**Background**

Plants that fill sacks of cement, salt or sand stack them on pallets by hand. It is heavy, dusty shift work. They need a floor-mounted six-axis palletizing robot arm with its own sack gripper. A separate control cabinet already exists.

**Goals**

- Carry 120 kg at the tool face, gripper included, with the load's centre up to 250 mm beyond that face.
- Pick 50 kg sacks of about 650 × 380 × 160 mm from a roller conveyor (rollers 800 mm long at 150 mm pitch, with gaps of at least 50 mm that are free to 120 mm below the rollers' tops).
- Stack them on a pallet centred 2 m from the swivel axis, from 150 mm above the floor up to a finished stack of 1.8 m.
- Reach at least 2.5 m from the swivel axis to the wrist centre, and swivel through at least 300°.
- Make a half turn at full load and full reach in 3.5 s or less.
- Return to a taught position within 0.5 mm.
- Keep hold of arm and sack if power or air fails.

**Constraints**

- 400 robots a year. Cost matters as for any mid-priced production machine: neither the cheapest nor a premium product.
- Mass with gripper no more than 2.1 t. A forklift truck must be able to move the robot, with forks up to 150 × 60 mm that spread to 1.2 m between centres.
- The base and its connections, without the cabinet's plugs, must fit 800 × 800 mm of floor.
- Tool face to ISO 9409-1-125-6-M10, so that other tools fit.
- Supply from the cabinet: 200 V three-phase, 12 kW, through three size 16B plugs. Compressed air at 6 bar.
- Indoor use in abrasive dust, several shifts a day.

**Design reasoning**

**What the load asks of each joint**

The 120 kg weigh 1,180 N. With the tool held level, their centre lies 230 + 250 = 480 mm from the wrist centre, so the wrist sees 1,180 × 0.48 = 570 N m. The tilting part's own weight adds about 30.

Link lengths follow from pallet and reach: a shoulder 225 mm ahead of the swivel axis and 1,050 mm up, a 1,100 mm lower arm, and a forearm 1,500 mm long and 230 mm above the elbow. I estimate 250 kg for elbow housing, forearm and wrist. Leaning 72° forward, the lower arm carries (250 + 120) × 9.81 × 1.046 m = 3.8 kN m, plus about 1.2 for itself and what hangs on it: 5.0 kN m.

**Keeping the elbow motor off the elbow**

A motor and reducer at the elbow weigh about 88 kg and would add 88 × 9.81 × 1.046 = 0.9 kN m to the shoulder. I put both large drives on the shoulder axis. The right one swings the lower arm. The left one turns a 630 mm crank, whose link rod works the elbow housing's tail.

The price is that the two axes limit each other. The forearm's dip less the arm's lean must stay between −62° and 66°, so that the parallelogram never goes flat. Buffers catch the links beyond that.

**Balancing within 2.1 tonnes**

Each shoulder drive gives 30 N m × 161 × 0.85 = 4.1 kN m continuously, less than the 5.0 needed. A counterweight 0.6 m behind the shoulder would need about 850 kg to cancel the 5.0 kN m, and would break the mass limit. Two spring balancers do it instead. Each holds an outer spring of 16 mm wire and an inner one of 12 mm, together about 34.5 N/mm. At 72° they are squeezed 262 mm and pull 9 kN each on a 269 mm lever: 4.9 kN m. The largest remainder is about 1.6 kN m, near 35° of lean.

The crank can balance the forearm with plain mass, since it lies behind the shoulder anyway. Load and forearm bring about 3.9 kN m at full stretch, which would take nearly all of the drive's rated torque. The crank, with a heavy lobe at its end, and a bolted counterweight weigh about 277 kg, centred some 0.56 m back, and return 1.5 kN m.

**Drives against demand**

| Axis | Needed at rest | Rated | Peak |
|---|---|---|---|
| J1 swivel | none | 4.0 kN m | 10 |
| J2 lower arm | 1.6 kN m | 4.1 | 11 |
| J3 crank | 2.4 kN m | 4.1 | 11 |
| J4 roll | 600 N m | 680 N m | 1,950 |
| J5 bend | 600 N m | 780 N m | 1,950 |
| J6 turn | load off centre | 410 N m | 1,000 |

J6 holds the full load 0.35 m off its axis. All six reducers are cycloidal, for low play and shock loads. J1, J4 and J5 have a spur stage in front: it moves the J1 and J4 motors aside so that cables can pass through the middle, and lets the J5 motor lie behind the wrist fork.

At full reach I estimate 2,760 kg m² about J1. With 4 kN m up to full speed, well under the 10 kN m peak, it reaches 100°/s in 1.2 s, so a half turn takes 1.8 + 1.2 = 3.0 s. The J1 reducer's own bearings carry a 20 kN m moment; load and arm bring about 10. That moment pulls at most 4 × 10 / (8 × 0.726) = 6.9 kN on each of eight M20 floor bolts.

A runaway J1 meets a 50 × 35 mm steel bar in a base slot. The bar bends and is then replaced.

**Holding a soft sack**

Suction cups leak on dusty, wrinkled sacks, and a soft sack can sag out of side clamps. Two combs of five 14 mm tines, at the conveyor's 150 mm pitch, swing in underneath instead.

A 50 kg sack thrown sideways at 1 g tries to open a comb with about 87 N m. Full-speed swivelling gives 0.9 g. A 63 mm cylinder at 6 bar pushes 1,870 N on a 107 mm lever: 200 N m, or 139 at its rated 1,300 N. Pilot-operated check valves on the gripper lock the air in if the hose fails.

**Castings, plate and bar**

At 400 a year, sand casting suits the large hollow links: patterns are affordable, and cores form closed boxes that weldments would need many seams for. Base, turret, lower arm, crank and rod are ductile iron. Elbow housing, forearm and wrist housing are aluminium A356-T6, because their mass loads every joint behind them. The shapes need 1.2° of draft, openings for cores, and raised faces that are milled afterwards.

Pins are turned from 42CrMo4; the journals that run in bushes are hardened. Covers and brackets are laser-cut, and the gripper frame is welded from tube and plate. Motors, reducers, bearings, seals, cylinders and valves are bought.

**One axis through two reducers**

Lower arm and crank share the shoulder axis and steady each other through a 100 × 150 mm ball bearing. Two reducers and a bearing in line would fight over any error. So the J2 reducer alone locates the axis, the J3 case has 0.6 mm of play in its seat, and the bearing's sleeve and inner ring are set in retaining compound under a gauge. This costs assembly time but spares the castings a much finer tolerance.

The elbow runs on two taper roller bearings, set by a shim under each pin flange.

**Cables and air**

The harness rises through a lined sleeve in J1 as loose wires, so each can twist by itself. It follows the lower arm to four sockets on the tail. A second harness runs through the hollow J4 drive to the wrist and can be changed alone. Air goes to a valve on the tail, then in a coiled twin hose outside the forearm.

**Assembly and service**

Base, J1 reducer and table come first, then turret and J1 motor. Lower arm and crank are lowered together between the cheeks and take their reducers from outside. Elbow and forearm follow as one unit, then counterweight, rod, wrist and balancers. Two jack screws in each balancer's lid hold the spring preload while it goes on or off. Grease nipples serve the gear rooms, elbow bearings and balancer eyes; the rod's bearings are sealed for life.

**Check against the brief**

- 120 kg at 250 mm: met by calculation, held at rest within the rated torque of every axis. Accelerations draw on the peak torque.
- Sacks: met. There are 427 mm between the side plates and about 180 mm under the comb levers. The tines' tips dip 75 mm between the rollers as the combs swing.
- Pallet: met by calculation at both heights, for sack centres up to 2.4 m from the swivel axis, within the 105° that the fitted gripper leaves J5. The combs need 75 mm of room under the sack to open. Close beside a sack that already lies there, they must open above it, so the drop grows to about 235 mm. In the top layer the arm can do that only up to 2.3 m, so the farthest sacks must go down first. How neatly they land is to be tested.
- Reach: met, 2.79 m. Swivel: met, 340°.
- Half turn: met by calculation, 3.0 s.
- 0.5 mm repeatability: to be tested.
- Power failure: met by calculation. The shoulder brakes hold 35 × 161 = 5.6 kN m against 2.4, and J4's, which has the least margin, 12 × 33 × 58 / 24 = 957 N m against 600. The gripper valve's spring keeps the combs shut. Air failure: held by the check valves; leakage to be tested.
- Mass: met. It is specified at 1,840 kg, from a sum over the pieces; the first robot must be weighed.
- Forklift: met, with pockets 192 × 92 mm inside and 1,120 mm apart.
- Floor space: met, 646 × 721 mm with the battery box.
- Tool face, plugs, 200 V and 6 bar: met.
- 12 kW: to be tested. The motors could together give 17.7 kW, so the controller must cap what the six amplifiers draw together at 12 kW. The half turn stays below that: it asks at most 4 kN m × 1.75 rad/s / 0.85 = 8.2 kW of the J1 motor.
- Dust: the six axes are sealed, but comb shafts and balancer eyes run in plain bushes without seals; to be tested.
- Several shifts a day: not shown. The life of reducers, bearings and balancer springs must be worked out from a duty cycle before release.
- Cost: not costed. Castings and bought parts must still be priced at 400 robots a year.

Weak spots remain. A sack of 82 kg, the most the payload allows beside the gripper, has no margin at 1 g with the cylinders' rated force: it asks 87 × 82 / 50 = 143 N m, and they give 139. So the gripper is rated for 50 kg sacks, and an engraved plate on the outside of each comb says so. The large cylinders also need about a second to open the combs.

design.py (build123d, millimetres) builds the pieces and their assembly, and ends with product, the parts list, where each made piece names the folder of its shop programs. Its other words: bodies: what moves as one, the first standing still; joins: how the copies of a body hold; joints: a tree, each at 0 in the pose drawn; loops: pins that close a linkage; couples: gears, screws, belts and cables; springs: their two ends; order: each copy with the way it comes from, and how far; show: about six seconds of the product at work; stands: false if it is held, hung or bolted down; mounted: what a wall, door or bench holds; carries: the load of its use; yearly: how many are made in a year; spec: the ratings, loads, sizes and flows of such a product; drives: what moves each axis; tools: tool points with their payload; harnesses: wires and cables with their ends, holds and runs, cut to length; tolerances: datums, sizes and fits that matter, by piece. Part 1 of 5:

FILE: design.py
"""Six-axis palletizing robot, 120 kg, with a parallelogram elbow drive, two spring balancers and a fork gripper for sacks."""

import math
from collections import namedtuple
from functools import cache

from build123d import *


# ---- Axes. In each link x points forward, y to the robot's left, z up.
SHOULDER_X, SHOULDER_Z = 225, 1050
ARM_LENGTH = 1100
CRANK_LENGTH = 630
FOREARM_LENGTH, FOREARM_RISE = 1500, 230
FLANGE_X = 230
HEADING, LEAN, DIP, GRIPPER_HEADING = 53, 35, 52, 0
BASE_HEADING = -90
DRAFT = 1.2
PLAY = 0.05  # comes off a spigot
TIGHT = 0.04  # is added to a pressed shaft
WIDE_PLAY, WIDE_TIGHT = 0.2, 0.09  # the same, for large diameters
DOWEL_SLIP = 10.1  # the hole that a dowel slides into
LEAD_IN = 1  # the chamfer at the mouth of a milled seat or spigot
PROBE_D, END_CAP = 32, (40, 7)  # a bore on a joint's axis, cut with the first side's seat, for the probe and the setting gauge, and the cap that shuts it
SHOULDER_FLOAT, J5_FLOAT = 0.6, 0.3  # play round the cases of the J3 and J5 reducers, which their links centre
GAUGE = 10  # a gauge pin or key of this size goes across each axis at its zero, to master the encoder

# ---- Screws: pitch, clearance hole, head, key, counterbore
Metric = namedtuple("Metric", "pitch clear head key sink")
METRIC = {4: Metric(0.7, 4.5, 7, 3, 8), 6: Metric(1, 6.6, 10, 5, 11), 8: Metric(1.25, 9, 13, 6, 15), 10: Metric(1.5, 11, 16, 8, 18),
          12: Metric(1.75, 13.5, 18, 10, 20), 16: Metric(2, 17.5, 24, 14, 26), 20: Metric(2.5, 22, 30, 17, 33)}
TAP_DRILL = {4: 3.3, 6: 5, 8: 6.8, 10: 8.5, 12: 10.2, 16: 14, 20: 17.5}

# ---- Servo motors: z = 0 is the flange face, the shaft points to +z, the sockets to +x
Motor = namedtuple("Motor", "square flange corners spigot circle screw body length cap rotor collar shaft tip key end_screw sockets")
MAIN = Motor(176, 22, 230, 114.3, 200, 12, 174, 350, 410, 96, 12, 35, 102, (10, 8, 50), 10, ((0, -275, 40), (0, -325, 22)))
SMALL = Motor(130, 14, 165, 110, 145, 8, 124, 230, 275, 62, 10, 24, 37.5, (8, 7, 20), 6, ((-12, -100, 20), (12, -100, 16)))
SPIGOT_HIGH, SOCKET_HIGH = 5, 4

# ---- Spur gears
# The pinions and the J1 centre gear are case-hardened, and their flanks bear 1100 MPa; J1 asks 820 at its peak torque, with its load factors.
# The wrist's wheels are hobbed after quenching and tempering, so nothing warps them, and their flanks bear 660 MPa.
# Hardened flanks are smoothed by vibratory finishing in place of gear grinding
MODULE, BACKLASH = 2.5, 0.12
J1_PINION, J1_WHEEL = 26, 102
WRIST_PINION, J4_WHEEL, J5_IDLER, J5_WHEEL = 24, 58, 86, 68
J1_FACE, WRIST_FACE, WRIST_HUB = 25, 18, 28
J1_UNIT, SHOULDER_UNIT, J4_UNIT, J5_UNIT, J6_UNIT = 40, 161, 33, 41, 81  # ratios of the cycloidal reducers

# ---- Screw rings: circle, count, thread
Ring = namedtuple("Ring", "circle count m")
J1_CARRIER_RING, J1_CASE_RING, J1_GEAR_RING = Ring(290, 12, 16), Ring(410, 16, 12), Ring(156, 6, 8)
SHOULDER_CARRIER_RING, SHOULDER_CASE_RING = Ring(230, 12, 16), Ring(354, 16, 12)
J4_CARRIER_RING, J4_CASE_RING, J4_GEAR_RING, J4_COVER_RING = Ring(184, 12, 10), Ring(270, 12, 10), Ring(92, 6, 6), Ring(296, 6, 8)
J5_CARRIER_RING, J5_CASE_RING, J5_PLATE_RING, TRUNNION_RING = Ring(125, 10, 10), Ring(212, 12, 8), Ring(190, 6, 6), Ring(82, 6, 6)
J6_CARRIER_RING, J6_CASE_RING, TOOL_RING = Ring(104, 12, 8), Ring(172, 8, 8), Ring(125, 6, 10)
ELBOW_PIN_RING, ROD_PIN_RING, IDLER_RING = Ring(112, 6, 10), Ring(76, 4, 8), Ring(46, 4, 6)

# ---- Grease goes in on a reducer's input side, passes the discs and three ways in the carrier, and leaves by a ring channel and a drain
J1_WAYS, SHOULDER_WAYS, GREASE_WAY, CHANNEL = 230, 160, 20, (12, 3)  # the circles of the ways and their bore; the channel's width and depth
J1_DRAIN_Z, SHOULDER_DRAIN_Y, SHOULDER_DRAIN_DIP = 90, 100, 30

# ---- Base and swivel
BASE_WIDE, BASE_FOOT, BASE_TOP, BASE_DRUM = 640, 28, 235, 596
BASE_DECK, BASE_CEILING, BASE_RECESS = 135, 113, 272
FLOOR_BOLTS = [(sx * a, sy * b) for a, b in ((285, 225), (225, 285)) for sx in (1, -1) for sy in (1, -1)]
PANEL_X, PANEL_Z, PANEL_SIZE, PANEL_THICK, SHEET = -315, 102, (336, 136), 5, 3
PANEL_SCREWS = [(u, v) for u in (-158, 158) for v in (-55, 55)]
STOP_ANGLE, STOP_INNER, STOP_OUTER, STOP_THICK, STOP_FLOOR, STOP_TOP = 225, 232, 282, 35, 35, 250  # the stop bar, in a rear corner of the base
STOP_SCREWS, STOP_SWING, DOG_Z = (20, 55), 171, 222
J1_CARRIER_D, J1_CASE_D, J1_SPIGOT_D, SLEEVE_D = 370, 440, 380, 100
FOOT_D, FOOT_PILOT, FOOT_CIRCLE = 650, 532, 606
TABLE_Z, FOOT_Z, FOOT_TOP, J1_MOTOR_Z = 258, 285, 315, 400
J1_MOTOR_ANGLE = 222
J1_CENTRES = MODULE * (J1_PINION + J1_WHEEL) / 2
J1_GEAR_Z, J1_BEARING_Z, J1_SEAL_Z, DOME_Z = 299, 339, 357, 377

# ---- Turret and shoulder; sizes along the shoulder axis count from the middle plane
DRUM_R, CHEEK_R, CHEEK_IN, CHEEK_OUT, WALL = 281, 234, 138, 228, 12
OUTPUT_Y, CASE_Y, PLATE_Y, MOTOR_Y = 120, 185, 215, 268
SHOULDER_CARRIER_D, SHOULDER_SPIGOT_D, SHOULDER_CASE_D, PLATE_THICK = 280, 326, 380, 24
EAR_RISE, EAR_Y, BALANCER_Y = 270, 295, 325
BRACKET_Y, BRACKET_SCREWS = 285, ((226, 58), (160, 172))
HATCH_X, HATCH_Y, HATCH_Z, HATCH_SIZE = 215, 258, 735, 140
HATCH_CORE, HATCH_FRAME = 124, 16  # the frames are cored out from inside
HATCH_SCREWS = [(u, v) for u in (-55, 55) for v in (-55, 55)]
POCKET_SIZE, POCKET_LENGTH, POCKET_Y, SHELF_Z, BRACKET_PLATE = (200, 100, 4), 660, 560, 138, 10

# ---- Lower arm, crank and link rod
FOOT_R, FOOT_IN, HUB_R, CRANK_OUT = 200, -16, 162, 128
GAUGE_R, GAUGE_LEAN = 212, 45  # J2 is mastered at this lean, J3 with the crank level
FORK_IN, FORK_OUT, FORK_R, FORK_ROOT = 156, 232, 90, 935
WEIGHT_WIDE, ROD_SLOT, ROD_PIN_Y, ROD_EYE_D, ROD_EYE_Y = 200, 35, 90, 112, (-26, 29)
WEIGHT_SCREWS, WEIGHT_DOWELS = ((-612, -97), (-700, -88), (-790, -8)), ((-748, -45),)  # the link pin pilots the counterweight, and the dowel clocks it
ROD_SEAT_FLOOR = -56  # one bore runs through both cheeks; in the far one the spacer is the bush for the link pin's tip
JOURNAL_D, JOURNAL_LONG, EYE_THICK, EYE_WIDE = 40, 31, 30, 90

# ---- Bearings and seals: bore, outside, width
J1_BEARING, CRANK_BEARING, TILT_BEARING = (120, 150, 16), (100, 150, 24), (100, 125, 13)
Taper = namedtuple("Taper", "bore outside wide cone cup corner roller count race lean apex middle")  # race, lean: of the cup and of the rollers; apex: where their cones meet
ELBOW_BEARING, ROD_BEARING = Taper(60, 110, 23.75, 22, 19, 2, 11.8, 19, 14.93, 13.13, -170.2, 187.2), Taper(40, 80, 19.75, 18, 16, 1.5, 9.4, 17, 13.86, 11.99, -131, 144.4)
SHAFT_BEARING, J4_BEARING, LINK_BEARING, SNAP_RING = (25, 47, 12), (160, 295, 35), (40, 80, 45), (43.6, 48.2, 1.5)
LINK_CIRCLIP, LINK_GROOVE = (70, 83.5, 2.5), 2.65  # DIN 472
ELBOW_CIRCLIP, ELBOW_GROOVE = (87, 103.5, 3), 3.15  # DIN 472
J1_CIRCLIP, J4_CIRCLIP = (72, 86, 2.5), (37.5, 46.5, 1.75)  # DIN 471
ARM_SLEEVE_D = 160  # the crank bearing's sleeve in the arm's foot
FLOAT = 2  # room behind the outer ring of a bearing that must not locate
SNAP_GROOVE, SNAP_ROOM, COVER_CORD = 1.6, 4, 2
J1_SEAL, J4_SEAL, ELBOW_SEAL, ROD_WIPER = (100, 120, 12), (50, 72, 8), (70, 110, 8), (30, 40, 7)
J4_OUTPUT_SEAL = (270, 300, 15)
EYE_BUSH, GUIDE_BUSH, COMB_BUSH = (40, 44, 30), (30, 34, 40), (20, 23, 20)

# ---- Balancer; sizes count down from its upper eye
CAN_D, CAN_BORE, CAN_THREAD, CAN_TOP, CAN_BOTTOM = 190, 174, 180, 95, 715
LID_RIM, LID_THICK, GUIDE_RIM, GUIDE_THICK, GUIDE_LONG = 8, 28, 10, 20, 50
EYE_NECK, ROD_LONG, SPRING_PLATE = 90, 529, 32
ROD_D, ROD_CHROME = 29.97, 0.015  # 30 f7 over the chrome
OUTER_SPRING, INNER_SPRING = (16, 160, 10), (12, 116, 14)  # wire, outside, active coils; wound to opposite hands
SPRING_FREE, SPRING_STEP, OUTER_PILOT, INNER_PILOT = 542, 6, 126, 88  # the inner spring stands on the steps that centre the outer one
GUIDE_BAND, STOP_RING, STOP_LEAN = (169, 174, 9.5), (29, 70, 80), 73  # the ring stops the arm at this lean, either way
VENT_RING = Ring(76, 6, 6)  # the can's air passes the plate between stop ring and inner spring

# ---- Elbow housing and forearm; x counts from the elbow axis
BARREL_R, BARREL_REAR, BARREL_FRONT, LEG_OUT, ELBOW_CONE_Y = 158, -170, 105, 146, 136
ELBOW_CUP_Y, ELBOW_BOSS_Y, ELBOW_SHIM = ELBOW_CONE_Y - ELBOW_BEARING.wide, 97, 2
CAP_BORE, CAP_RIM, CAP_HUB, CAP_ROOM = 100, 5, 7, 0.2  # behind each cup; an anvil reaches the cone through this bore, and the cap shuts it afterwards
CAP_CLIP_Y = ELBOW_CUP_Y - CAP_RIM - CAP_ROOM
J4_CARRIER_D, J4_SPIGOT_D, J4_CASE_D = 210, 240, 290
J4_GEAR_X, J4_WALL_X, J4_CASE_X, J4_UNIT_X, J4_OUTPUT_X, J4_PILOT_X = -66, -28, 25, 45, 80, 75
J4_SEAL_X, J4_HUB_D, J4_HUB_X, J4_FLOOR_X = BARREL_FRONT - J4_OUTPUT_SEAL[2], 250, (84, 106), 113
J4_MOTOR_X, J4_MOTOR_ANGLE, COVER_THICK = -385, 210, 16
J4_CENTRES = MODULE * (WRIST_PINION + J4_WHEEL) / 2
TAIL_WIDE, BOX_X, BOX_Z, BOX_SIZE = 120, -580, -10, (170, 150, 100)
BOX_SCREWS = ((62, 36), (62, -36))
WRIST_JOINT_X, WRIST_SQUARE, WRIST_FLANGE = 885, 232, 26
WRIST_SCREWS = [(sy * a, sz * b) for a, b in ((101, 73), (73, 101)) for sy in (1, -1) for sz in (1, -1)]
WRIST_DOWELS = ((103, 30), (-103, 30))

# ---- Wrist; sizes count from the wrist centre
GEAR_SIDE, GEAR_FLOOR, RIGHT_PRONG, LEFT_PRONG, CABLE_FLOOR, CABLE_SIDE, FORK_X = -179, -146, -100, 99, 118, 156, -222
J5_CASE_Y, J5_OUTPUT_Y, J5_MOTOR_Y, TRUNNION_Y = -122, -90, -134, 83
J5_CARRIER_D, J5_SPIGOT_D, J5_CASE_D, J5_PLATE_D = 160, 190, 230, 206
IDLER_X = -MODULE * (J5_IDLER + J5_WHEEL) / 2
IDLER_Y, IDLER_FLANGE, IDLER_ROOT = -138, (60, 8), 20
J5_MOTOR_X = IDLER_X - MODULE * (J5_IDLER + WRIST_PINION) / 2
GEAR_COVER = [(-472, -102, 20), (-290, -152, 400), (-60, -174, 600), (174, -168, 125), (174, 168, 125), (-60, 174, 600), (-290, 152, 400), (-472, 102, 20)]
CABLE_COVER = [(-472, -92, 25), (-290, -118, 300), (108, -108, 100), (108, 108, 100), (-290, 118, 300), (-472, 92, 25)]
GEAR_COVER_SCREWS = [(x, s * z) for x, z in ((-457, 90), (-285, 136), (-100, 155), (70, 154), (158, 65)) for s in (1, -1)]
CABLE_COVER_SCREWS = [(x, s * z) for x, z in ((-456, 78), (-280, 103), (-90, 99), (68, 68)) for s in (1, -1)]
GEAR_COVER_THICK, CORD_INSET, CORD_GROOVE, GEAR_RIM = 8, 20, 3, 29
J6_MOTOR_X, J6_CASE_X, J6_OUTPUT_X, CRADLE = 100, 125, 205, 73
J6_CARRIER_D, J6_SPIGOT_D, J6_CASE_D, TOOL_D, TOOL_RECESS = 128, 124, 192, 160, 80
J5_GAUGE_X, J6_GAUGE_X = -78, 110

# ---- Gripper; z counts up from the tool face
HUB_SIZE, HUB_THICK = 220, 12
FRAME_LONG, FRAME_WIDE, FRAME_Z, FRAME_TUBE, RAIL_Y = 690, 480, -150, 30, 125
ARCH_TUBE, ARCH_Y, ARCH_TOP, ARCH_R, ARCH_ANGLE = 25, 88, 100, 75, 35
COMB_Y, COMB_Z, COMB_D, COMB_SWING, LEVER_LONG = 200, -187, 30, 60, 125
TINE_D, TINE_PITCH, TINE_COUNT, TINE_R, TINE_SPLAY, TINE_LEGS = 14, 150, 5, 35, 40, (22, 148, 165)
CYLINDER_X, ANCHOR_Z, LEVER_THICK, ANCHOR_THICK, BLOCK_SCREWS = 42, -90, 15, 20, (-24, 24)
CYLINDER_BORE, CYLINDER_STROKE, CYLINDER_SHUT, REAR_CLEVIS, ROD_CLEVIS = 63, 125, 387, 51, 32  # ISO 15552; shut: from pin to pin
MANIFOLD_X, DECK_THICK, RAIL_WALL, CROSS_RAIL_WALL = 210, 5, 2, 3

X, Y, Z = Vector(1, 0, 0), Vector(0, 1, 0), Vector(0, 0, 1)


# ======== Sketches and bodies that many pieces share

def polar(radius, angle):
    return radius * math.cos(math.radians(angle)), radius * math.sin(math.radians(angle))


def spots(ring, first=None):
    """The places of a screw ring; it straddles the x axis unless the first angle is given."""
    first = 180 / ring.count if first is None else first
    return [polar(ring.circle / 2, first + 360 * k / ring.count) for k in range(ring.count)]


def on_z(z, places, centre=(0, 0)):
    return [(centre[0] + u, centre[1] + v, z) for u, v in places]


def on_y(y, places, centre=(0, 0)):
    return [(centre[0] + u, y, centre[1] + v) for u, v in places]


def on_x(x, places, centre=(0, 0)):
    return [(x, centre[0] + u, centre[1] + v) for u, v in places]


def outline(corners):
    """A face with straight sides through corners (u, v) or (u, v, radius)."""
    ends, edges = [], []
    for before, here, after in zip(corners[-1:] + corners[:-1], corners, corners[1:] + corners[:1]):
        tip, radius = Vector(*here[:2]), here[2] if len(here) > 2 else 0
        a, b = (Vector(*before[:2]) - tip).normalized(), (Vector(*after[:2]) - tip).normalized()
        half = math.radians(a.get_angle(b)) / 2
        ends.append((tip + a * radius / math.tan(half), tip + b * radius / math.tan(half)))
        edges.append([Edge.make_three_point_arc(ends[-1][0], tip + (a + b).normalized() * radius * (1 / math.sin(half) - 1), ends[-1][1])] if radius else [])
    return Face(Wire([edge for arc, a, b in zip(edges, ends, ends[1:] + ends[:1]) for edge in (*arc, Edge.make_line(a[1], b[0]))]))


def oblong(u0, u1, v0, v1, radius=0):
    return [(u0, v0, radius), (u1, v0, radius), (u1, v1, radius), (u0, v1, radius)]


def centred(long, wide, radius=0):
    return oblong(-long / 2, long / 2, -wide / 2, wide / 2, radius)


def octagon(flats, diagonal, radius=0):
    a, b = flats / 2, diagonal / math.sqrt(2) - flats / 2
    return [(u, v, radius) for u, v in ((a, -b), (a, b), (b, a), (-b, a), (-a, b), (-a, -b), (-b, -a), (b, -a))]


def inset(corners, by):
    """Anticlockwise corners, moved inward."""
    moved = []
    for before, here, after in zip(corners[-1:] + corners[:-1], corners, corners[1:] + corners[:1]):
        tip = Vector(*here[:2])
        a, b = Z.cross(tip - Vector(*before[:2])).normalized(), Z.cross(Vector(*after[:2]) - tip).normalized()
        tip += (a + b) * by / (1 + a.dot(b))
        moved.append((tip.X, tip.Y, max(here[2] - math.copysign(by, a.cross(b).Z), 8)))
    return moved


def prism(corners, low, high, plane=Plane.XY):
    with BuildPart() as body:
        extrude(plane.offset(low) * outline(corners), high - low, dir=plane.z_dir)
    return body.part


def slab(corners, low, high, edge=0, plane=Plane.XY):
    """An outline drawn from low to high with draft away from the parting plane; its far edges are rounded."""
    start = min(max(0, low), high)
    with BuildPart() as body:
        for end in {low, high} - {start}:
            way = plane.z_dir * math.copysign(1, end - start)
            face = plane.offset(start) * outline(corners)
            half = extrude(face if face.normal_at().dot(way) > 0 else plane.offset(start) * outline(corners[::-1]), abs(end - start), taper=DRAFT, mode=Mode.PRIVATE)
            add(half.fillet(edge, half.faces().sort_by(Axis((0, 0, 0), way))[-1].edges()) if 0 < edge < abs(end - start) else half)
    return body.part


def side_slab(corners, y0, y1, edge=0):
    """A slab whose outline is seen from the side, in x and z."""
    return slab(corners, -y1, -y0, edge, Plane.XZ)


def spun(corners, at=(0, 0, 0), axis=Z):
    """A body of revolution from corners (radius, height) or (radius, height, rounding)."""
    with BuildPart() as body:
        out = Z if abs(axis.X) > 0.99 else across(axis)
        revolve(Plane(at, out, out.cross(axis)) * outline(corners), Axis(at, axis))
    return body.part


def boss(at, axis, d, high, edge=0):
    """A round boss with draft."""
    return spun([(0, 0), (d / 2, 0), (d / 2 - high * math.tan(math.radians(DRAFT)), high, edge), (0, high)], at, axis)


def rod(at, axis, d, long):
    return Solid.make_cylinder(d / 2, long, Plane(at, z_dir=axis))


def flowing(rows, section, count=18):
    """A loft through rows of sizes, taken at even steps on curves that never overshoot them."""
    rates = [[(v - u) / (b[0] - a[0]) for u, v in zip(a, b)] for a, b in zip(rows, rows[1:])]
    slopes = [rates[0], *([2 * p * q / (p + q) if p * q > 0 else 0 for p, q in zip(a, b)] for a, b in zip(rates, rates[1:])), rates[-1]]
    wires = []
    for step in range(count):
        s = rows[0][0] + (rows[-1][0] - rows[0][0]) * step / (count - 1)
        k = max(i for i in range(len(rows) - 1) if rows[i][0] <= s)
        h = rows[k + 1][0] - rows[k][0]
        t = (s - rows[k][0]) / h
        row = [(1 + 2 * t) * (1 - t) ** 2 * a + t * (1 - t) ** 2 * h * p + t * t * (3 - 2 * t) * b + t * t * (t - 1) * h * q
               for a, b, p, q in zip(rows[k], rows[k + 1], slopes[k], slopes[k + 1])]
        wires.append(section(*row).outer_wire())
    return Solid.make_loft(wires)


def drafted_box(u0, u1, v0, v1, r0, r1):
    """A rounded section that is widest in v at u = 0, the parting; r0 rounds its corners at u0, r1 those at u1."""
    a, b = (abs(u) * math.tan(math.radians(DRAFT + 0.3)) for u in (u0, u1))
    return [(0, v0), (u1, v0 + b, r1), (u1, v1 - b, r1), (0, v1), (u0, v1 - a, r0), (u0, v0 + a, r0)]


# ======== Machined features. "at" lies on the finished face, "up" points out of it.

Facing = namedtuple("Facing", "at up d inner high", defaults=(0, 8))  # an open round face
Flat = namedtuple("Flat", "at up long wide high corner", defaults=(8, 10))  # an open oblong face, long across the first of x, y that lies in it
Seat = namedtuple("Seat", "at up d high cored fit mouth", defaults=(0, True, 0))  # a round pocket; cored: the hole that the blank has in its floor; mouth: the height of its lead-in
Spigot = namedtuple("Spigot", "at up d outer high mouth")  # a round register and the face about it
Gland = namedtuple("Gland", "at up d wide deep")  # a round groove in a face, outside the diameter
Holes = namedtuple("Holes", "places up d deep kind", defaults=("drill",))  # drill (through), blind, sink (flat floor), ream, tap, tap through
Undercut = namedtuple("Undercut", "places up d wide bore")  # cut through a bore with a disc cutter: a circlip's groove, or a spot face on the far side
Keyway = namedtuple("Keyway", "at up along wide long deep")
Groove = namedtuple("Groove", "at up corners wide deep")  # a closed groove in a top face, inside the corners


def across(up):
    """The direction in a face that counts as its length."""
    return Y if abs(up.X) > 0.99 else (X - up * up.X).normalized()


def drilled_depth(holes):
    """How deep the full diameter of the drill goes before a tap or reamer."""
    return holes.deep + {"tap": 2 * METRIC[holes.d].pitch if holes.d in METRIC else 0, "ream": 2}.get(holes.kind, 0)


def cutters(cuts):
    """The solids that the features take away."""
    for cut in cuts:
        if getattr(cut, "mouth", 0):
            r, out = cut.d / 2, 1 if isinstance(cut, Seat) else -1
            yield spun([(r - out, cut.mouth - LEAD_IN - 1), (r + out * (LEAD_IN + 2.5), cut.mouth + 2.5), (r - out, cut.mouth + 2.5)], cut.at, cut.up)
        if isinstance(cut, Holes):
            r, over = cut.d / 2, 6 if cut.kind in ("sink", "drill") else 0.5
            shape = [(0, over), (r, over), (r, -cut.deep), (0, -cut.deep - 0.6 * r * (cut.kind == "blind"))]
            if cut.kind in ("tap", "ream"):
                core, deep = TAP_DRILL[cut.d] / 2 if cut.kind == "tap" else r - 0.15, drilled_depth(cut)
                shape[-1:] = [(core, -cut.deep), (core, -deep), (0, -deep - core * math.tan(math.radians(20)))]
            yield from (spun(shape, place, cut.up) for place in cut.places)
        elif isinstance(cut, Undercut):
            yield from (rod(place, -cut.up, cut.d, cut.wide) for place in cut.places)
        elif isinstance(cut, Flat):
            yield prism(oblong(-cut.long / 2, cut.long / 2, -cut.wide / 2, cut.wide / 2, cut.corner), 0, cut.high, Plane(cut.at, across(cut.up), cut.up))
        elif isinstance(cut, Spigot):
            yield spun(oblong(cut.d / 2, cut.outer / 2, 0, cut.high), cut.at, cut.up)
        elif isinstance(cut, Gland):
            yield spun(oblong(cut.d / 2, cut.d / 2 + cut.wide, -cut.deep, 1), cut.at, cut.up)
        elif isinstance(cut, Groove):
            outer, inner = (prism(inset(cut.corners, by), cut.at[2] - cut.deep, cut.at[2]) for by in (0, cut.wide))
            yield outer - inner
        elif isinstance(cut, Keyway):
            with BuildPart() as slot:
                with BuildSketch(Plane(cut.at, cut.along, cut.up)):
                    SlotOverall(cut.long, cut.wide)
                extrude(amount=-cut.deep)
            yield slot.part
        elif cut.high:
            yield rod(cut.at, cut.up, cut.d, cut.high)


def casting(body, rooms, cuts):
    """A cast body less its cored rooms and its machined features."""
    with BuildPart() as piece:
        add(body)
        for room in rooms:
            add(room, mode=Mode.SUBTRACT)
        if cuts:
            add(list(cutters(cuts)), mode=Mode.SUBTRACT)
    return piece.part


# ======== Turned pieces and gears. Steps are (diameter, up to z), from z = 0.

Turned = namedtuple("Turned", "outside inside edge threads grooves bands", defaults=((), 0.8, (), (), ()))  # grooves: where those for snap rings begin; bands: outer grooves (diameter, from, to)
Thread = namedtuple("Thread", "male d pitch mouth end")  # its relief lies beyond the end
RELIEF = 5


def contour(steps, edge, way):
    """Points (radius, z) along steps, with a chamfer on each edge; way is 1 outside and -1 in a bore."""
    points, start = [], 0
    for k, (d, end) in enumerate(steps):
        r = d / 2
        first, last = (min(edge, max(way * (d - steps[j][0]) / 4, 0)) if 0 <= j < len(steps) else edge for j in (k - 1, k + 1))
        points += [(r - way * first, start), (r, start + first)] if first and d else [(r, start)]
        points += [(r, end - last), (r - way * last, end)] if last and d else [(r, end)]
        start = end
    return points


def relief(thread):
    """Diameter, start and end of the groove that a thread runs out into."""
    return thread.d - 1.44 * thread.pitch if thread.male else thread.d + 0.5, *sorted((thread.end, thread.end + math.copysign(RELIEF, thread.end - thread.mouth)))


def turned(shape, cuts=()):
    with BuildPart() as piece:
        with BuildSketch(Plane.XZ):
            Polygon(*contour(shape.outside, shape.edge, 1), *contour(shape.inside or [(0, shape.outside[-1][1])], shape.edge, -1)[::-1], align=None)
        revolve(axis=Axis.Z)
        for thread in shape.threads:
            d, z0, z1 = relief(thread)
            add(spun(oblong(*sorted((d / 2, d / 2 + (4 if thread.male else -1.5))), z0, z1)), mode=Mode.SUBTRACT)
        for d, z0, z1 in shape.bands:
            add(spun(oblong(d / 2, d / 2 + 4, z0, z1)), mode=Mode.SUBTRACT)
        for z in shape.grooves:
            add(rod((0, 0, z), Z, SNAP_RING[1], SNAP_GROOVE), mode=Mode.SUBTRACT)
        if cuts:
            add(list(cutters(cuts)), mode=Mode.SUBTRACT)
    return piece.part


def tip_d(teeth):
    return MODULE * (teeth + 2)


def tooth_gaps(teeth):
    """What lies outside an involute wheel of 20 degrees, with a tooth on +x."""
    pitch = MODULE * teeth / 2
    base, root, tip = pitch * math.cos(math.radians(20)), pitch - 1.25 * MODULE, pitch + 1.1 * MODULE
    low = max(base, pitch - 0.85 * MODULE)

    def involute(r):
        return math.degrees(math.tan(math.acos(base / r)) - math.acos(base / r))

    flank = [polar(r, 90 / teeth + math.degrees(BACKLASH / 2 / pitch) + involute(r) - involute(pitch)) for r in (low, (low + tip) / 2, tip)]
    half = [(root, 0.22 * MODULE), (root + 0.16 * MODULE, 0.44 * MODULE), *flank]
    gaps = [[Vector(p).rotate(Axis.Z, 360 * (k + 0.5) / teeth) for p in [(x, -y) for x, y in half[::-1]] + half] for k in range(teeth)]
    edges = [edge for gap, following in zip(gaps, gaps[1:] + gaps[:1]) for edge in (
        Edge.make_three_point_arc(*gap[:3]), *map(Edge.make_line, gap[2:7], gap[3:8]), Edge.make_three_point_arc(*gap[7:]), Edge.make_line(gap[-1], following[0]))]
    return Face(Wire.make_circle(tip + 2), [Wire(edges)])


def keyway_top(motor):
    return motor.shaft / 2 + 3.3


def gear(blank, teeth=0, face=(0, 0), keyed=None, cuts=()):
    """A turned blank with teeth between two heights, and a keyway that suits a motor's shaft."""
    with BuildPart() as wheel:
        add(turned(blank, cuts))
        if teeth:
            extrude(Pos(0, 0, face[0]) * tooth_gaps(teeth), face[1] - face[0], dir=Z, mode=Mode.SUBTRACT)
        if keyed:
            Box(keyway_top(keyed), keyed.key[0], blank.outside[-1][1], align=(Align.MIN, Align.CENTER, Align.MIN), mode=Mode.SUBTRACT)
    return wheel.part


def tapped(places, up, m, deep):
    return Holes(places, up, m, deep, "tap")


def cleared(places, up, m, deep):
    return Holes(places, up, METRIC[m].clear, deep)


def sunk(places, up, m, deep):
    return Holes(places, up, METRIC[m].sink, deep, "sink")


def lead_in(at, up, d):
    """At the far end of a bore that is cut from the other side."""
    return Seat(tuple(Vector(at) - up * LEAD_IN), up, d, 0, d, False, LEAD_IN)


def gauge_hole(place, up, deep):
    return Holes([place], up, GAUGE, deep, "ream")


def probe_bore(at, up, wall):
    """Through the floor of a carrier's seat, with a step for its cap."""
    step = END_CAP[1] + 1
    return [Seat(tuple(Vector(at) - up * step), up, END_CAP[0], step + 1, mouth=step), Seat(tuple(Vector(at) - up * (wall + 1)), up, PROBE_D, wall + 2 - step)]


def channel(at, up, circle, out, deep):
    """A ring channel under a carrier's grease ways, and the hole that leads from it to the drain."""
    return [Gland(at, up, circle - CHANNEL[0], *CHANNEL), Holes([tuple(Vector(at) + out * circle / 2)], up, CHANNEL[0] - 2, deep)]


def drain(centre, out, radius, circle, m):
    """The plug's thread, and the passage from it to the channel."""
    mouth = [tuple(Vector(centre) + out * radius)]
    return [tapped(mouth, out, m, m + 5), Holes(mouth, out, TAP_DRILL[m], radius - circle / 2 + 3, "blind")]


def gauge_slot(z):
    """Across the seam between the barrel and the forearm."""
    return Keyway((BARREL_FRONT + 1, BARREL_R, z), Y, X, GAUGE, 40, 3)


def motor_spots(motor, turn=0):
    return spots(Ring(motor.circle, 4, motor.screw), 45 + turn)


def plate(corners, thick, holes=(), cuts=()):
    """A flat piece with round holes (diameter, places)."""
    with BuildPart() as piece:
        with BuildSketch():
            add(outline(corners))
            for d, places in holes:
                with Locations(*places):
                    Circle(d / 2, mode=Mode.SUBTRACT)
        extrude(amount=thick)
        if cuts:
            add(list(cutters(cuts)), mode=Mode.SUBTRACT)
    return piece.part


def box_tube(wide, high, wall, long):
    """Along x, about its middle."""
    with BuildPart() as tube:
        with BuildSketch(Plane.YZ):
            RectangleRounded(wide, high, 2 * wall)
            RectangleRounded(wide - 2 * wall, high - 2 * wall, wall, mode=Mode.SUBTRACT)
        extrude(amount=long / 2, both=True)
    return tube.part


# ======== Base

BASE_CLIP, BASE_EARTH = (-130, 0, BASE_CEILING - 48), (-BASE_RECESS, 55, 127)
STOP_OUT, J1_GAUGE = X.rotate(Axis.Z, STOP_ANGLE), polar(FOOT_CIRCLE / 2, 172.5)
PORTAL_BOSS = BASE_RECESS + 12
J1_DRAIN = drain((0, 0, J1_DRAIN_Z), X, PORTAL_BOSS, J1_WAYS, 20)


@cache
def base_body():
    with BuildPart() as body:
        add(slab(octagon(BASE_WIDE + 6, 800, 30), 0, BASE_FOOT + 5, 6, Plane.XY.offset(-3)))
        add(boss((0, 0, 0), Z, BASE_DRUM + 10, BASE_TOP + 3))
        for long, wide in ((321, 178), (178, 321)):  # a portal on each side
            add(slab(oblong(-long, long, -wide, wide, 13), 0, 195, 8))
        add(boss((*J1_GAUGE, 190), Z, 28, BASE_TOP + 3 - 190))
    return body.part


@cache
def base_rooms():
    well = oblong(-260, 260, -260, 260, 196)
    below = prism(well, -40, BASE_CEILING)
    below = below.fillet(12, below.edges().group_by(Axis.Z)[-1])
    for angle in (45, 135, 225, 315):  # ribs under the deck
        below -= Rot(0, 0, angle) * prism([(95, 120), (135, 30), (300, 30), (300, 120)], -8, 8, Plane.XZ)
    below -= boss((BASE_CLIP[0], 30, BASE_CEILING + 2), -Z, 34, 53)
    below -= Rot(0, 0, STOP_ANGLE) * prism(oblong(STOP_INNER - 32, 320, -58, 58, 16), 14, BASE_CEILING + 2)  # the block that holds the stop bar
    below -= prism(oblong(-18, 18, J1_DRAIN_Z - 18, BASE_DECK, 14), J1_WAYS / 2 - 26, BASE_RECESS, Plane.YZ)  # the rib that holds the drain
    below += prism(oblong(-140, 140, 45, 104, 12), -380, -240, Plane.YZ)
    below += prism(oblong(-142, 142, 43, 158, 14), -382, -BASE_RECESS, Plane.YZ)
    below += prism(oblong(-200, 200, BASE_FOOT + 4, 206, 10), -384, PANEL_X, Plane.YZ)  # the core forms the panel's seat
    above = prism(well, BASE_DECK + 5, BASE_TOP + 40)
    above = above.fillet(12, above.edges().group_by(Axis.Z)[0]) + rod((0, 0, DOG_Z - 10), Z, 2 * STOP_OUTER + 10, 50)  # with the way of the dog
    half = [(STOP_THICK / 2 + 1.5, STOP_FLOOR - 2), (STOP_THICK / 2 + 1.5, BASE_DECK), (112, STOP_TOP)]  # the bar's slot, and the gap through which it comes out when bent
    above += Rot(0, 0, STOP_ANGLE) * prism(half + [(-y, z) for y, z in half[::-1]], STOP_INNER, 340, Plane.YZ)
    recess = prism([(-150, BASE_FOOT + 4, 10), (150, BASE_FOOT + 4, 10), (140, 174, 18), (-140, 174, 18)], BASE_RECESS, 380, Plane.YZ)
    recess -= boss((BASE_RECESS - 2, 0, J1_DRAIN_Z), X, 56, PORTAL_BOSS - BASE_RECESS + 2, 4)
    return [below + rod((0, 0, 100), Z, SLEEVE_D - 8, 50) + above, *(Rot(0, 0, angle) * recess for angle in (0, 90, 270))]


BASE_CUTS = [
    Facing((0, 0, 0), -Z, 830, 510, 4),
    Flat((BASE_CLIP[0], 30, BASE_CLIP[2]), -Z, 40, 40),
    tapped([(BASE_CLIP[0], 30, BASE_CLIP[2])], -Z, 6, 14),
    Facing((0, 0, BASE_TOP), Z, 638, 524),
    Seat((0, 0, BASE_DECK), Z, J1_CARRIER_D, 6, SLEEVE_D - 8, mouth=5),
    Seat((0, 0, BASE_CEILING - 1), Z, SLEEVE_D, 27, SLEEVE_D - 8, mouth=BASE_DECK - BASE_CEILING + 1),
    Holes(on_z(BASE_FOOT + 2, FLOOR_BOLTS), Z, 42, 2, "sink"),
    Holes(on_z(0, FLOOR_BOLTS), -Z, 24, BASE_FOOT + 2),
    tapped(on_z(BASE_DECK, spots(J1_CARRIER_RING, 0)[:1]), Z, 16, 24),  # over the drain
    Holes(on_z(BASE_DECK, spots(J1_CARRIER_RING, 0)[1:]), Z, 16, BASE_DECK - BASE_CEILING, "tap through"),
    *channel((0, 0, BASE_DECK), Z, J1_WAYS, X, BASE_DECK - J1_DRAIN_Z),
    gauge_hole((*J1_GAUGE, BASE_TOP), Z, 15),
]
BASE_JIG_HOLES = [
    tapped(on_x(PANEL_X, PANEL_SCREWS, (0, PANEL_Z)) + [BASE_EARTH], -X, 6, 14),
    tapped([tuple(STOP_OUT * STOP_INNER + Z * (STOP_FLOOR + z)) for z in STOP_SCREWS], STOP_OUT, 10, 24),
    *J1_DRAIN,
    *(tapped([(0, side * PORTAL_BOSS, J1_DRAIN_Z)], Y * side, 12, 12) for side in (1, -1)),
]


def make_base():
    return casting(base_body(), base_rooms(), BASE_CUTS + BASE_JIG_HOLES)


STOP_WIDE = STOP_OUTER - STOP_INNER
STOP_BAR_HOLES = [Holes([(x, 0, STOP_WIDE) for x in STOP_SCREWS], Z, 12, STOP_WIDE)]


def make_stop_bar():
    """The slot's flanks hold it, and a runaway bends it at 11.5 kN m, or 140 kN at the dog.

    Full load, reach and speed bring 4.2 kJ, and the drive's peak torque adds 1.8: that is 30 degrees of bend, and the dog stays on it past 45.
    """
    return plate(oblong(0, STOP_TOP - STOP_FLOOR, -STOP_THICK / 2, STOP_THICK / 2), STOP_WIDE, (), STOP_BAR_HOLES)


# ======== Swivel table: it turns on the J1 reducer's case, and carries the J1 motor and the turret

J1_MOTOR_AT = polar(J1_CENTRES, J1_MOTOR_ANGLE)
J1_CASE_SCREWS = spots(J1_CASE_RING, J1_MOTOR_ANGLE + 180 / J1_CASE_RING.count)[1:-1]
FOOT_SCREWS = [polar(FOOT_CIRCLE / 2, angle) for angle in range(60, 301, 15)]
FOOT_DOWEL = [polar(FOOT_CIRCLE / 2, 0)]
J1_PORTS, J1_PORT_Z = [polar(130, angle) for angle in (160, 70)], 351  # the grease inlet and a vent plug


@cache
def table_body():
    with BuildPart() as body:
        add(spun([(0, TABLE_Z - 3), (FOOT_D / 2, TABLE_Z - 3), (FOOT_D / 2 - 0.8, FOOT_Z + 3), (FOOT_PILOT / 2 + 4, FOOT_Z + 3), (FOOT_PILOT / 2 + 3, FOOT_Z + 6),
                  (166, FOOT_Z + 6, 10), (160, 352, 16), (100, 354, 8), (92, DOME_Z, 8), (0, DOME_Z)]))
        pad = Plane((*J1_MOTOR_AT, FOOT_Z), (*polar(1, J1_MOTOR_ANGLE), 0), Z)
        add(slab(octagon(MAIN.square + 6, MAIN.corners + 6, 8), 0, J1_MOTOR_Z - FOOT_Z + 3, 0, pad))
        dog = Plane((0, 0, TABLE_Z - 3), (*polar(1, STOP_ANGLE + 180), 0), Z)
        run, rise = polar(1, 180 - STOP_SWING)
        flank = [(r, (r * rise - STOP_THICK / 2) / run, 4) for r in (STOP_OUTER, STOP_INNER - 6)]
        add(slab(flank + [(r, -y, corner) for r, y, corner in flank[::-1]], DOG_Z + 3 - TABLE_Z, 0, 0, dog))  # its flanks meet the stop bar squarely
    return body.part


@cache
def table_rooms():
    room = spun([(0, 220), (146, 220), (146, J1_BEARING_Z - 2, 10), (71, J1_BEARING_Z - 2), (71, J1_SEAL_Z - 5), (53, J1_SEAL_Z - 5), (53, DOME_Z + 30), (0, DOME_Z + 30)])
    return [room + spun([(0, 272), (44, 272, 6), (44, 296), (53, 310), (53, J1_MOTOR_Z + 30), (0, J1_MOTOR_Z + 30)], (*J1_MOTOR_AT, 0))]


TABLE_CUTS = [
    Facing((0, 0, TABLE_Z), -Z, J1_CASE_D + 4, 292, 4),
    Seat((0, 0, TABLE_Z + 8), -Z, J1_SPIGOT_D, 9, 292, mouth=8),
    Seat((0, 0, J1_BEARING_Z + J1_BEARING[2]), -Z, J1_BEARING[1], 19, 106, mouth=18),
    Seat((0, 0, J1_SEAL_Z), -Z, 140, 3, 106, False),
    Seat((0, 0, J1_SEAL_Z + J1_SEAL[2]), -Z, J1_SEAL[1], 13, 106, mouth=12),
    Spigot((0, 0, FOOT_Z), Z, FOOT_PILOT - WIDE_PLAY, FOOT_D + 4, 7, 0),
    Facing((*J1_MOTOR_AT, J1_MOTOR_Z), Z, 245, 106, 4),
    Seat((*J1_MOTOR_AT, J1_MOTOR_Z - 7), Z, MAIN.spigot, 8, 106, mouth=7),
    tapped(on_z(J1_MOTOR_Z, motor_spots(MAIN, J1_MOTOR_ANGLE), J1_MOTOR_AT), Z, 12, 24),
    sunk(on_z(FOOT_Z + 6, J1_CASE_SCREWS), Z, 12, 13),
    cleared(on_z(FOOT_Z - 7, J1_CASE_SCREWS), Z, 12, 20),
    Holes(on_z(FOOT_Z, FOOT_SCREWS), Z, 16, 30, "tap through"),
    Holes(on_z(FOOT_Z, FOOT_DOWEL), Z, 10, 15, "ream"),
    gauge_hole((*J1_GAUGE, FOOT_Z), Z, 31),
    sunk(on_z(J1_PORT_Z + 3, J1_PORTS), Z, 12, 3),
    Holes(on_z(J1_PORT_Z, J1_PORTS), Z, 6, 15, "tap through"),
]


def make_swivel_table():
    return casting(table_body(), table_rooms(), TABLE_CUTS)


# ======== Turret

SHOULDER = (SHOULDER_X, SHOULDER_Z)
EAR = (SHOULDER_X, SHOULDER_Z + EAR_RISE)
DRUM_SIDE = [(-330, 200, 8), (330, 200, 8), (330, 900, 8), (-20, 900, 8), (-20, 620, 60), (-330, 387.5, 20)]
CHEST = [(410, 392, 210), (450, 404, 212), (700, 458, 217), (800, 484, 220), (900, 492, 221)]  # height, front, half width
CHEST_ROOF = [(0, 817), (345, 817), (410, 834), (500, 834), (500, 950), (0, 950)]  # its underside rises with the floor between the cheeks
BUFFER_UP = Vector(1, 0, 2).normalized()
FRONT_BUFFER = Vector(448, 0, 840)
BACK_SLOPE = Plane((-150, 0, 522.5), (4, 0, 3), (-3, 0, 4))
REAR_PAD_HIGH, REAR_PAD_OUT, REAR_PAD_WALL, REAR_BUFFER_Y = 40, 152, 16, 115  # the pad brings the buffer to the crank before the counterweight reaches the J1 motor
REAR_BUFFER_UP = BACK_SLOPE.z_dir.rotate(Axis((0, 0, 0), BACK_SLOPE.x_dir), -DRAFT)
REAR_BUFFER = BACK_SLOPE.from_local_coords((0, REAR_BUFFER_Y, REAR_PAD_HIGH - REAR_BUFFER_Y * math.tan(math.radians(DRAFT))))

TURRET_BAR = [(-15, y, 656) for y in (160, 200)]
LOOP_CLIP = (214, -76, 738)  # the arm's cable loop hangs from it
CHEEK_LUG = [(-228, -75, 12), (-210, -75, 8), (-210, 18, 8), (-264, 18, 8), (-264, -15, 12)]  # behind the right cheek
SIDE_PAD, SIDE_PAD_Y = ((235, 440), (270, 440)), 236  # low on each side of the chest, for the user's equipment
SIDE_COVER, SIDE_COVER_SIZE, SIDE_COVER_SCREWS = (14, -290, 665), (52, 160), ((0, -62), (0, 62))  # over a sight hole at the J1 motor's plug
SIDE_COVER_WALL = 15  # its pad is cored out from inside
EAR_LUG_Y = 203  # a slotted lug inside the left ear
FOOT_SEAT = FOOT_TOP - 2  # spot-faced, and kept free of paint
CRANK_WAY = [(-40, 605), (268, 836), (268, 880), (-40, 880)]


def chest_section(z, front, half):
    return Plane.XY.offset(z) * outline([(120, -half), (front - 62, -half, 28), (front + 18, 0, 300), (front - 62, half, 28), (120, half)])


def about_shoulder(corners):
    return [(SHOULDER_X + c[0], SHOULDER_Z + c[1], *c[2:]) for c in corners]


def rear_pad(low):
    """Seen from the side, on the sloping back."""
    corners = [BACK_SLOPE.from_local_coords((u, 0, v)) for u, v in ((-62 + low / 2, low), (62 - low / 2, low), (38, REAR_PAD_HIGH), (-38, REAR_PAD_HIGH))]
    return [(corner.X, corner.Z, 8) for corner in corners]


def above_chest(drop):
    """What lies over the chest's sloping top, which has draft on both sides of the buffer's seat."""
    half = [(28, -drop), (400, -drop - 10), (400, 400)]
    return prism(half + [(-y, z) for y, z in half[::-1]], -400, 400, Plane(FRONT_BUFFER, Y, Y.cross(BUFFER_UP)))


@cache
def turret_body():
    with BuildPart() as body:
        add(spun([(0, FOOT_Z - 3), (FOOT_D / 2, FOOT_Z - 3), (FOOT_D / 2, FOOT_TOP, 4), (DRUM_R, FOOT_TOP, 6), (DRUM_R, 790, 60), (200, 865), (0, 865)]))
        add(side_slab(DRUM_SIDE, -340, 340), mode=Mode.INTERSECT)
        rear, front, top = SHOULDER_X - CHEEK_R, SHOULDER_X + CHEEK_R, SHOULDER_Z + CHEEK_R
        add(side_slab([(rear, 385, 30), (305, 385, 40), (405, 800, 300), (front, 990, 150), (front, top, CHEEK_R - 2), (rear, top, CHEEK_R - 2)], -CHEEK_OUT, CHEEK_OUT, 16))
        add(flowing(CHEST, chest_section, 8) - above_chest(0))
        add(side_slab(about_shoulder([(-135, 160, 16), (135, 160, 16), (42, EAR_RISE + 56, 54), (-42, EAR_RISE + 56, 54)]), -EAR_Y - 3, EAR_Y + 3, 8))
        for way in (1, -1):  # pads for the forklift brackets
            pad = [(way * u, v, r) for u, v, r in ((186, 24, 14), (262, 24, 24), (246, 125, 120), (172, 216, 24), (118, 160, 14))]
            add(side_slab(about_shoulder(pad[::way]), -BRACKET_Y - 3, BRACKET_Y + 3, 6))
        half = HATCH_SIZE / 2 + 8
        add(side_slab(oblong(HATCH_X - half, HATCH_X + half, HATCH_Z - half, HATCH_Z + half, 18), -HATCH_Y - 3, HATCH_Y + 3))
        add(side_slab(oblong(SIDE_PAD[0][0] - 16, SIDE_PAD[1][0] + 16, SIDE_PAD[0][1] - 20, SIDE_PAD[0][1] + 20, 10), -SIDE_PAD_Y, SIDE_PAD_Y, 3))
        add(side_slab(about_shoulder(CHEEK_LUG), 18 - CHEEK_OUT, 0, 3))
        add(side_slab(rear_pad(-14), 0, REAR_PAD_OUT, 4))
        (x, y, z), (wide, high) = SIDE_COVER, SIDE_COVER_SIZE
        add(Pos(x, 0, z) * side_slab(centred(wide + 14, high + 14, 16), y, 0))
    return body.part


@cache
def turret_gap():
    """The room between the cheeks, and between the ears above them."""
    gap = side_slab(about_shoulder([(-300, -216, 10), (120, -216, 160), (186, -198, 10), (320, -198, 10), (320, 380, 10), (-300, 380, 10)]), -CHEEK_IN, CHEEK_IN)
    lug = prism(oblong(SHOULDER_X - 14, SHOULDER_X + 26, EAR_LUG_Y, EAR_Y, 5), SHOULDER_Z + CHEEK_R, EAR[1] + 42)
    lug -= prism(oblong(EAR_LUG_Y + 10, EAR_LUG_Y + 26, EAR[1] - 16, EAR[1] + 32, 4), SHOULDER_X + 14, SHOULDER_X + 40, Plane.YZ)
    return gap + (side_slab(about_shoulder(oblong(-280, 300, CHEEK_R + 8, 370, 12)), 58 - EAR_Y, EAR_Y - 58, 6) - lug)


@cache
def turret_rooms():
    with BuildPart() as room:
        add(spun([(0, 240), (FOOT_PILOT / 2 - 3, 240), (FOOT_PILOT / 2 - 3, FOOT_TOP), (DRUM_R - WALL, FOOT_TOP + 20), (DRUM_R - WALL, 782, 40), (228, 818), (0, 818)]))
        add(side_slab(inset(DRUM_SIDE, WALL + 4), -300, 300), mode=Mode.INTERSECT)
        add(flowing([(z + WALL * (z < 420), front - WALL, half - WALL + 4) for z, front, half in CHEST], chest_section, 8) - above_chest(24) - prism(CHEST_ROOF, -300, 300, Plane.XZ))
        add(prism([(x, z - 18) for x, z in CRANK_WAY], -CHEEK_IN - WALL, 8 + WALL, Plane.XZ), mode=Mode.SUBTRACT)
        add(prism(oblong(LOOP_CLIP[0] - 14, 300, LOOP_CLIP[2] - 12, LOOP_CLIP[2] + 12, 6), -LOOP_CLIP[1] - 14, -LOOP_CLIP[1], Plane.XZ) + rod((300, LOOP_CLIP[1] + 9, LOOP_CLIP[2] - 14), Z, 24, 100), mode=Mode.SUBTRACT)
        add(prism(CRANK_WAY, -CHEEK_IN + 3, 8, Plane.XZ))
        add(prism([(-400, 66), (40, 66, 20), (40, -230, 20), (-10, -270, 20), (-150, -212, 60), (-400, 0)], FOOT_TOP + 25, 816))  # the recess for the J1 motor
        add(prism(oblong(-40, 16, -273, -230, 8), 640, 710))  # and room to draw its plug
        add(prism(centred(24, 84, 10), -50, 10, Plane(SIDE_COVER, X, -Y)))
        add(prism(centred(36, 146, 10), -50, -SIDE_COVER_WALL, Plane(SIDE_COVER, X, -Y)))
        add(prism(oblong(-60, 95, -128, -21, 20), 800, 850))
        add(prism([(-400, FOOT_TOP + 26), (-172, FOOT_TOP + 26, 20), (-36, 530, 40), (-36, 700), (-400, 700)], -20, 330, Plane.XZ))
        add(prism(inset(rear_pad(-48), REAR_PAD_WALL + 2), REAR_PAD_WALL - REAR_PAD_OUT, -82, Plane.XZ))
        add(turret_gap())
        for pocket in ([(5, 800), (112, 800), (112, 868, 20), (50, 925, 40), (5, 1010, 8)], [(335, 800), (390, 800), (432, 968, 6), (400, 925, 40), (335, 865, 20)]):  # in the cheeks
            add([prism(pocket, y - 28, y + 28, Plane.XZ) for y in (-181, 181)])
        for up in (Y, -Y):
            add(spun([(0, 0), (SHOULDER_SPIGOT_D / 2 - 3, 0), (SHOULDER_SPIGOT_D / 2 - 3, CASE_Y + 3), (195, CASE_Y + 3), (198, 330), (0, 330)], (SHOULDER_X, 0, SHOULDER_Z), up))
            add(prism(oblong(-42, 42, -42, 42, 16), 160, 300, Plane((HATCH_X, 0, HATCH_Z), X, up)))
            add(slab(centred(HATCH_CORE, HATCH_CORE, 16), 200, HATCH_Y - HATCH_FRAME, 4, Plane((HATCH_X, 0, HATCH_Z), X, up)))
    return [room.part]


def cheek_cuts(side):
    up = Y * side
    pads = [(way * u, v) for way in (1, -1) for u, v in BRACKET_SCREWS]
    return [
        Flat((SHOULDER_X, side * EAR_Y, SHOULDER_Z + 250), up, 270, 180, 4),
        *(Flat((SHOULDER_X + way * 195, side * BRACKET_Y, SHOULDER_Z + 118), up, 150, 204, 14) for way in (1, -1)),
        Flat((HATCH_X, side * HATCH_Y, HATCH_Z), up, 160, 160, 4),
        Seat((SHOULDER_X, side * CASE_Y, SHOULDER_Z), up, SHOULDER_CASE_D + 6, 4, SHOULDER_SPIGOT_D - 6, False),
        Seat((SHOULDER_X, side * (CHEEK_IN - 1), SHOULDER_Z), up, SHOULDER_SPIGOT_D + SHOULDER_FLOAT * (side > 0), 49, SHOULDER_SPIGOT_D - 6, side < 0, 48),
        Seat((EAR[0], side * (EAR_Y - 48), EAR[1]), up, 45, 49, mouth=48),
        tapped(on_y(side * CASE_Y, spots(SHOULDER_CASE_RING), SHOULDER), up, 12, 26),
        Holes(on_y(side * CASE_Y, spots(SHOULDER_CASE_RING), SHOULDER), up, TAP_DRILL[12], CASE_Y - CHEEK_IN + 1),
        gauge_hole((SHOULDER_X - side * GAUGE_R, side * CHEEK_OUT, SHOULDER_Z), up, CHEEK_OUT - CHEEK_IN + 1),
        tapped(on_y(side * SIDE_PAD_Y, SIDE_PAD), up, 8, 14),
        tapped(on_y(side * BRACKET_Y, pads, SHOULDER), up, 16, 30),
        tapped(on_y(side * HATCH_Y, HATCH_SCREWS, (HATCH_X, HATCH_Z)), up, 6, 12),
    ]


TURRET_CUTS = [
    Facing((0, 0, FOOT_Z), -Z, FOOT_D + 4, FOOT_PILOT - 6, 4),
    Seat((0, 0, FOOT_Z + 8), -Z, FOOT_PILOT, 9, FOOT_PILOT - 6, mouth=8),
    cleared(on_z(FOOT_Z, FOOT_SCREWS), -Z, 16, FOOT_TOP - FOOT_Z),
    Undercut(on_z(FOOT_SEAT, FOOT_SCREWS), -Z, METRIC[16].sink, 4, METRIC[16].clear),
    Holes(on_z(FOOT_Z, FOOT_DOWEL), -Z, DOWEL_SLIP, 17, "ream"),
    cleared([(*J1_GAUGE, FOOT_Z)], -Z, GAUGE, FOOT_TOP - FOOT_Z),
    *cheek_cuts(1),
    *cheek_cuts(-1),
    Holes(on_y(SIDE_COVER[1], SIDE_COVER_SCREWS, SIDE_COVER[::2]), -Y, 6, SIDE_COVER_WALL, "tap through"),
    Flat((TURRET_BAR[0][0], 172, TURRET_BAR[0][2]), -X, 110, 40, 12),
    Holes(TURRET_BAR, -X, 8, 18, "tap through"),
]
TURRET_JIG_HOLES = [tapped([tuple(FRONT_BUFFER)], BUFFER_UP, 10, 13), Holes([tuple(REAR_BUFFER)], REAR_BUFFER_UP, 10, 20, "tap through"), Holes([LOOP_CLIP], -Y, 6, 15, "tap through")]


def make_turret():
    return casting(turret_body(), turret_rooms(), TURRET_CUTS + TURRET_JIG_HOLES)


# ======== Motor plate: it closes a shoulder reducer and carries its motor

PLATE_HIGH = MOTOR_Y - PLATE_Y
GREASE_PORTS = [(0, 135), (0, -135)]  # the inlet and a vent plug


@cache
def motor_plate_body():
    with BuildPart() as body:
        add(spun([(0, -3), (SHOULDER_CASE_D / 2 + 1, -3), (SHOULDER_CASE_D / 2, PLATE_THICK + 2, 3), (160, PLATE_THICK + 2, 4), (154, PLATE_THICK + 8, 4), (0, PLATE_THICK + 8)]))
        add(slab(octagon(MAIN.square + 10, MAIN.corners + 10, 10), PLATE_THICK, PLATE_HIGH + 3))
    return body.part


@cache
def motor_plate_rooms():
    return [spun([(0, -30), (146, -30), (146, 16, 8), (78, 16, 8), (53, 40), (53, PLATE_HIGH + 30), (0, PLATE_HIGH + 30)])]


MOTOR_PLATE_CUTS = [
    Facing((0, 0, 0), -Z, SHOULDER_CASE_D + 6, 292, 4),
    Seat((0, 0, 6), -Z, SHOULDER_SPIGOT_D, 7, 292, mouth=6),
    Seat((0, 0, PLATE_HIGH + 4), -Z, MAIN.spigot, 24, 106),
    cleared(on_z(0, spots(SHOULDER_CASE_RING)), -Z, 12, PLATE_THICK + 2),
    Facing((0, 0, PLATE_HIGH), Z, 250, 114, 4),
    lead_in((0, 0, PLATE_HIGH), Z, MAIN.spigot),
    sunk(on_z(PLATE_THICK + 2, spots(SHOULDER_CASE_RING)), Z, 12, 2),
    tapped(on_z(PLATE_HIGH, motor_spots(MAIN)), Z, 12, 23),
    sunk(on_z(PLATE_THICK + 8, GREASE_PORTS), Z, 12, 1),
    Holes(on_z(PLATE_THICK + 7, GREASE_PORTS), Z, 6, 15, "tap through"),
]


def make_motor_plate():
    return casting(motor_plate_body(), motor_plate_rooms(), MOTOR_PLATE_CUTS)


# ======== Lower arm: z runs from the shoulder axis to the elbow axis

ARM_ROWS = [  # height, back, front, half width, rounding of the front edges
    (-215, -210, 210, 133, 14), (0, -206, 204, 133, 14), (120, -165, 200, 133, 18), (280, -70, 204, 133, 32), (340, -30, 208, 137, 42),
    (470, 16, 216, 188, 62), (650, 26, 218, 206, 62), (880, 14, 196, 219, 48), (1000, -56, 150, 224, 30), (1100, -96, 100, 227, 16), (1200, -98, 98, 227, 14)]
ARM_WALL, ARM_PARTING, ARM_BACK_R = 9, 60, 24
ARM_BOSS_FLOOR, FOOT_FLOOR, FEED_RIB_Z, FEED_RIB_WIDE = 13, 102, 20, 50
ARM_BUFFER, ARM_BUFFER_HIGH, BUFFER_FOLD = (6, -62, 770), 40, -62.5  # beside the link rod's slot; the tail meets it at this fold
FORK_RELIEF = [(-150, 865), (10, 865), (64, 952), (-150, 952)]  # room for the tail, with that buffer squeezed
CRANK_RELIEF = [(36, 17), (-135, 470), (-300, 470), (-300, -300), (260, -300), (260, -70), (100, -70)]
CRANK_RELIEF_WALL, CRANK_RELIEF_R = 12, 8  # walls behind the crank's room keep the box closed against torsion
ARM_WINDOW = oblong(-108, -30, 262, 398, 24)  # the harness enters the arm's back here
DRAIN_OUT = X.rotate(Axis.Y, SHOULDER_DRAIN_DIP)
ARM_DRAIN, CRANK_DRAIN = (drain((0, side * SHOULDER_DRAIN_Y, 0), DRAIN_OUT, radius, SHOULDER_WAYS, 16) for side, radius in ((-1, FOOT_R), (1, HUB_R - 2)))
ARM_CLIP, ARM_CLIP_UP = (-117, -42, 218), Vector(-5, 0, 3).normalized()
ARM_BACK_HOLES = [(24.5, 135, 600), (17.5, 135, 490), (15.5, 55, 470), (15.5, -55, 470)]  # for the user's equipment
ARM_OUTLET, OUTLET_SCREWS = (92, 0), ((0, -72), (0, 72))


def arm_section(z, back, front, half, radius):
    return Pos(ARM_PARTING, 0, z) * outline(drafted_box(back - ARM_PARTING, front - ARM_PARTING, -half, half, min(radius, ARM_BACK_R), radius))


def arm_room_section(z, back, front, half, radius):
    """Each corner follows the rounding outside it, so that the wall stays even."""
    rear, fore, side = (back + ARM_WALL + 2, min(radius, ARM_BACK_R) - 7), (front - ARM_WALL, radius - 7), half - ARM_WALL - 3
    return Plane.XY.offset(z) * outline([(x, y, r) for (x, r), y in ((rear, -side), (fore, -side), (fore, side), (rear, side))])


@cache
def lower_arm_body():
    with BuildPart() as body:
        add(flowing(ARM_ROWS, arm_section, 26))
        with BuildSketch(Plane.XZ):  # the round foot and the round tips of the fork
            Circle(FOOT_R)
            with Locations((0, ARM_LENGTH)):
                Circle(FORK_R)
            Polygon((0, -FOOT_R), (ARM_PARTING, -FOOT_R - 2), polar(FOOT_R, -55), polar(FOOT_R, -8), (330, 670), Vector(polar(FORK_R, 28)) + Vector(0, ARM_LENGTH),
                    (-FORK_R, ARM_LENGTH), (-260, 600), (-FOOT_R, 0), align=None)
        extrude(amount=300, both=True, mode=Mode.INTERSECT)
        with BuildSketch(Plane.YZ.offset(185)) as root:  # the lug that meets the turret's buffer
            with Locations((0, 205)):
                RectangleRounded(124, 170, 30)
        with BuildSketch(Plane.YZ.offset(238)) as crown:
            with Locations((0, 195)):
                RectangleRounded(70, 90, 18)
        loft([root.sketch, crown.sketch])
        for side in (1, -1):
            add(spun([(0, 200), (80, 200), (78, FORK_OUT + 2), (0, FORK_OUT + 5)], (0, 0, ARM_LENGTH), Y * side))
        add(spun([(0, -20), (34, -20), (14, 0), (0, 0)], ARM_CLIP, ARM_CLIP_UP))
        add(boss((ARM_BUFFER[0] + 24, *ARM_BUFFER[1:]), -X, 60, 27))
    return body.part


@cache
def fork_gap():
    gap = prism([(-FORK_IN, FORK_ROOT, 70), (FORK_IN, FORK_ROOT, 70), (FORK_IN, 1250), (-FORK_IN, 1250)], -150, 250, Plane.YZ)
    return gap + prism(FORK_RELIEF, -128, 128, Plane.XZ)
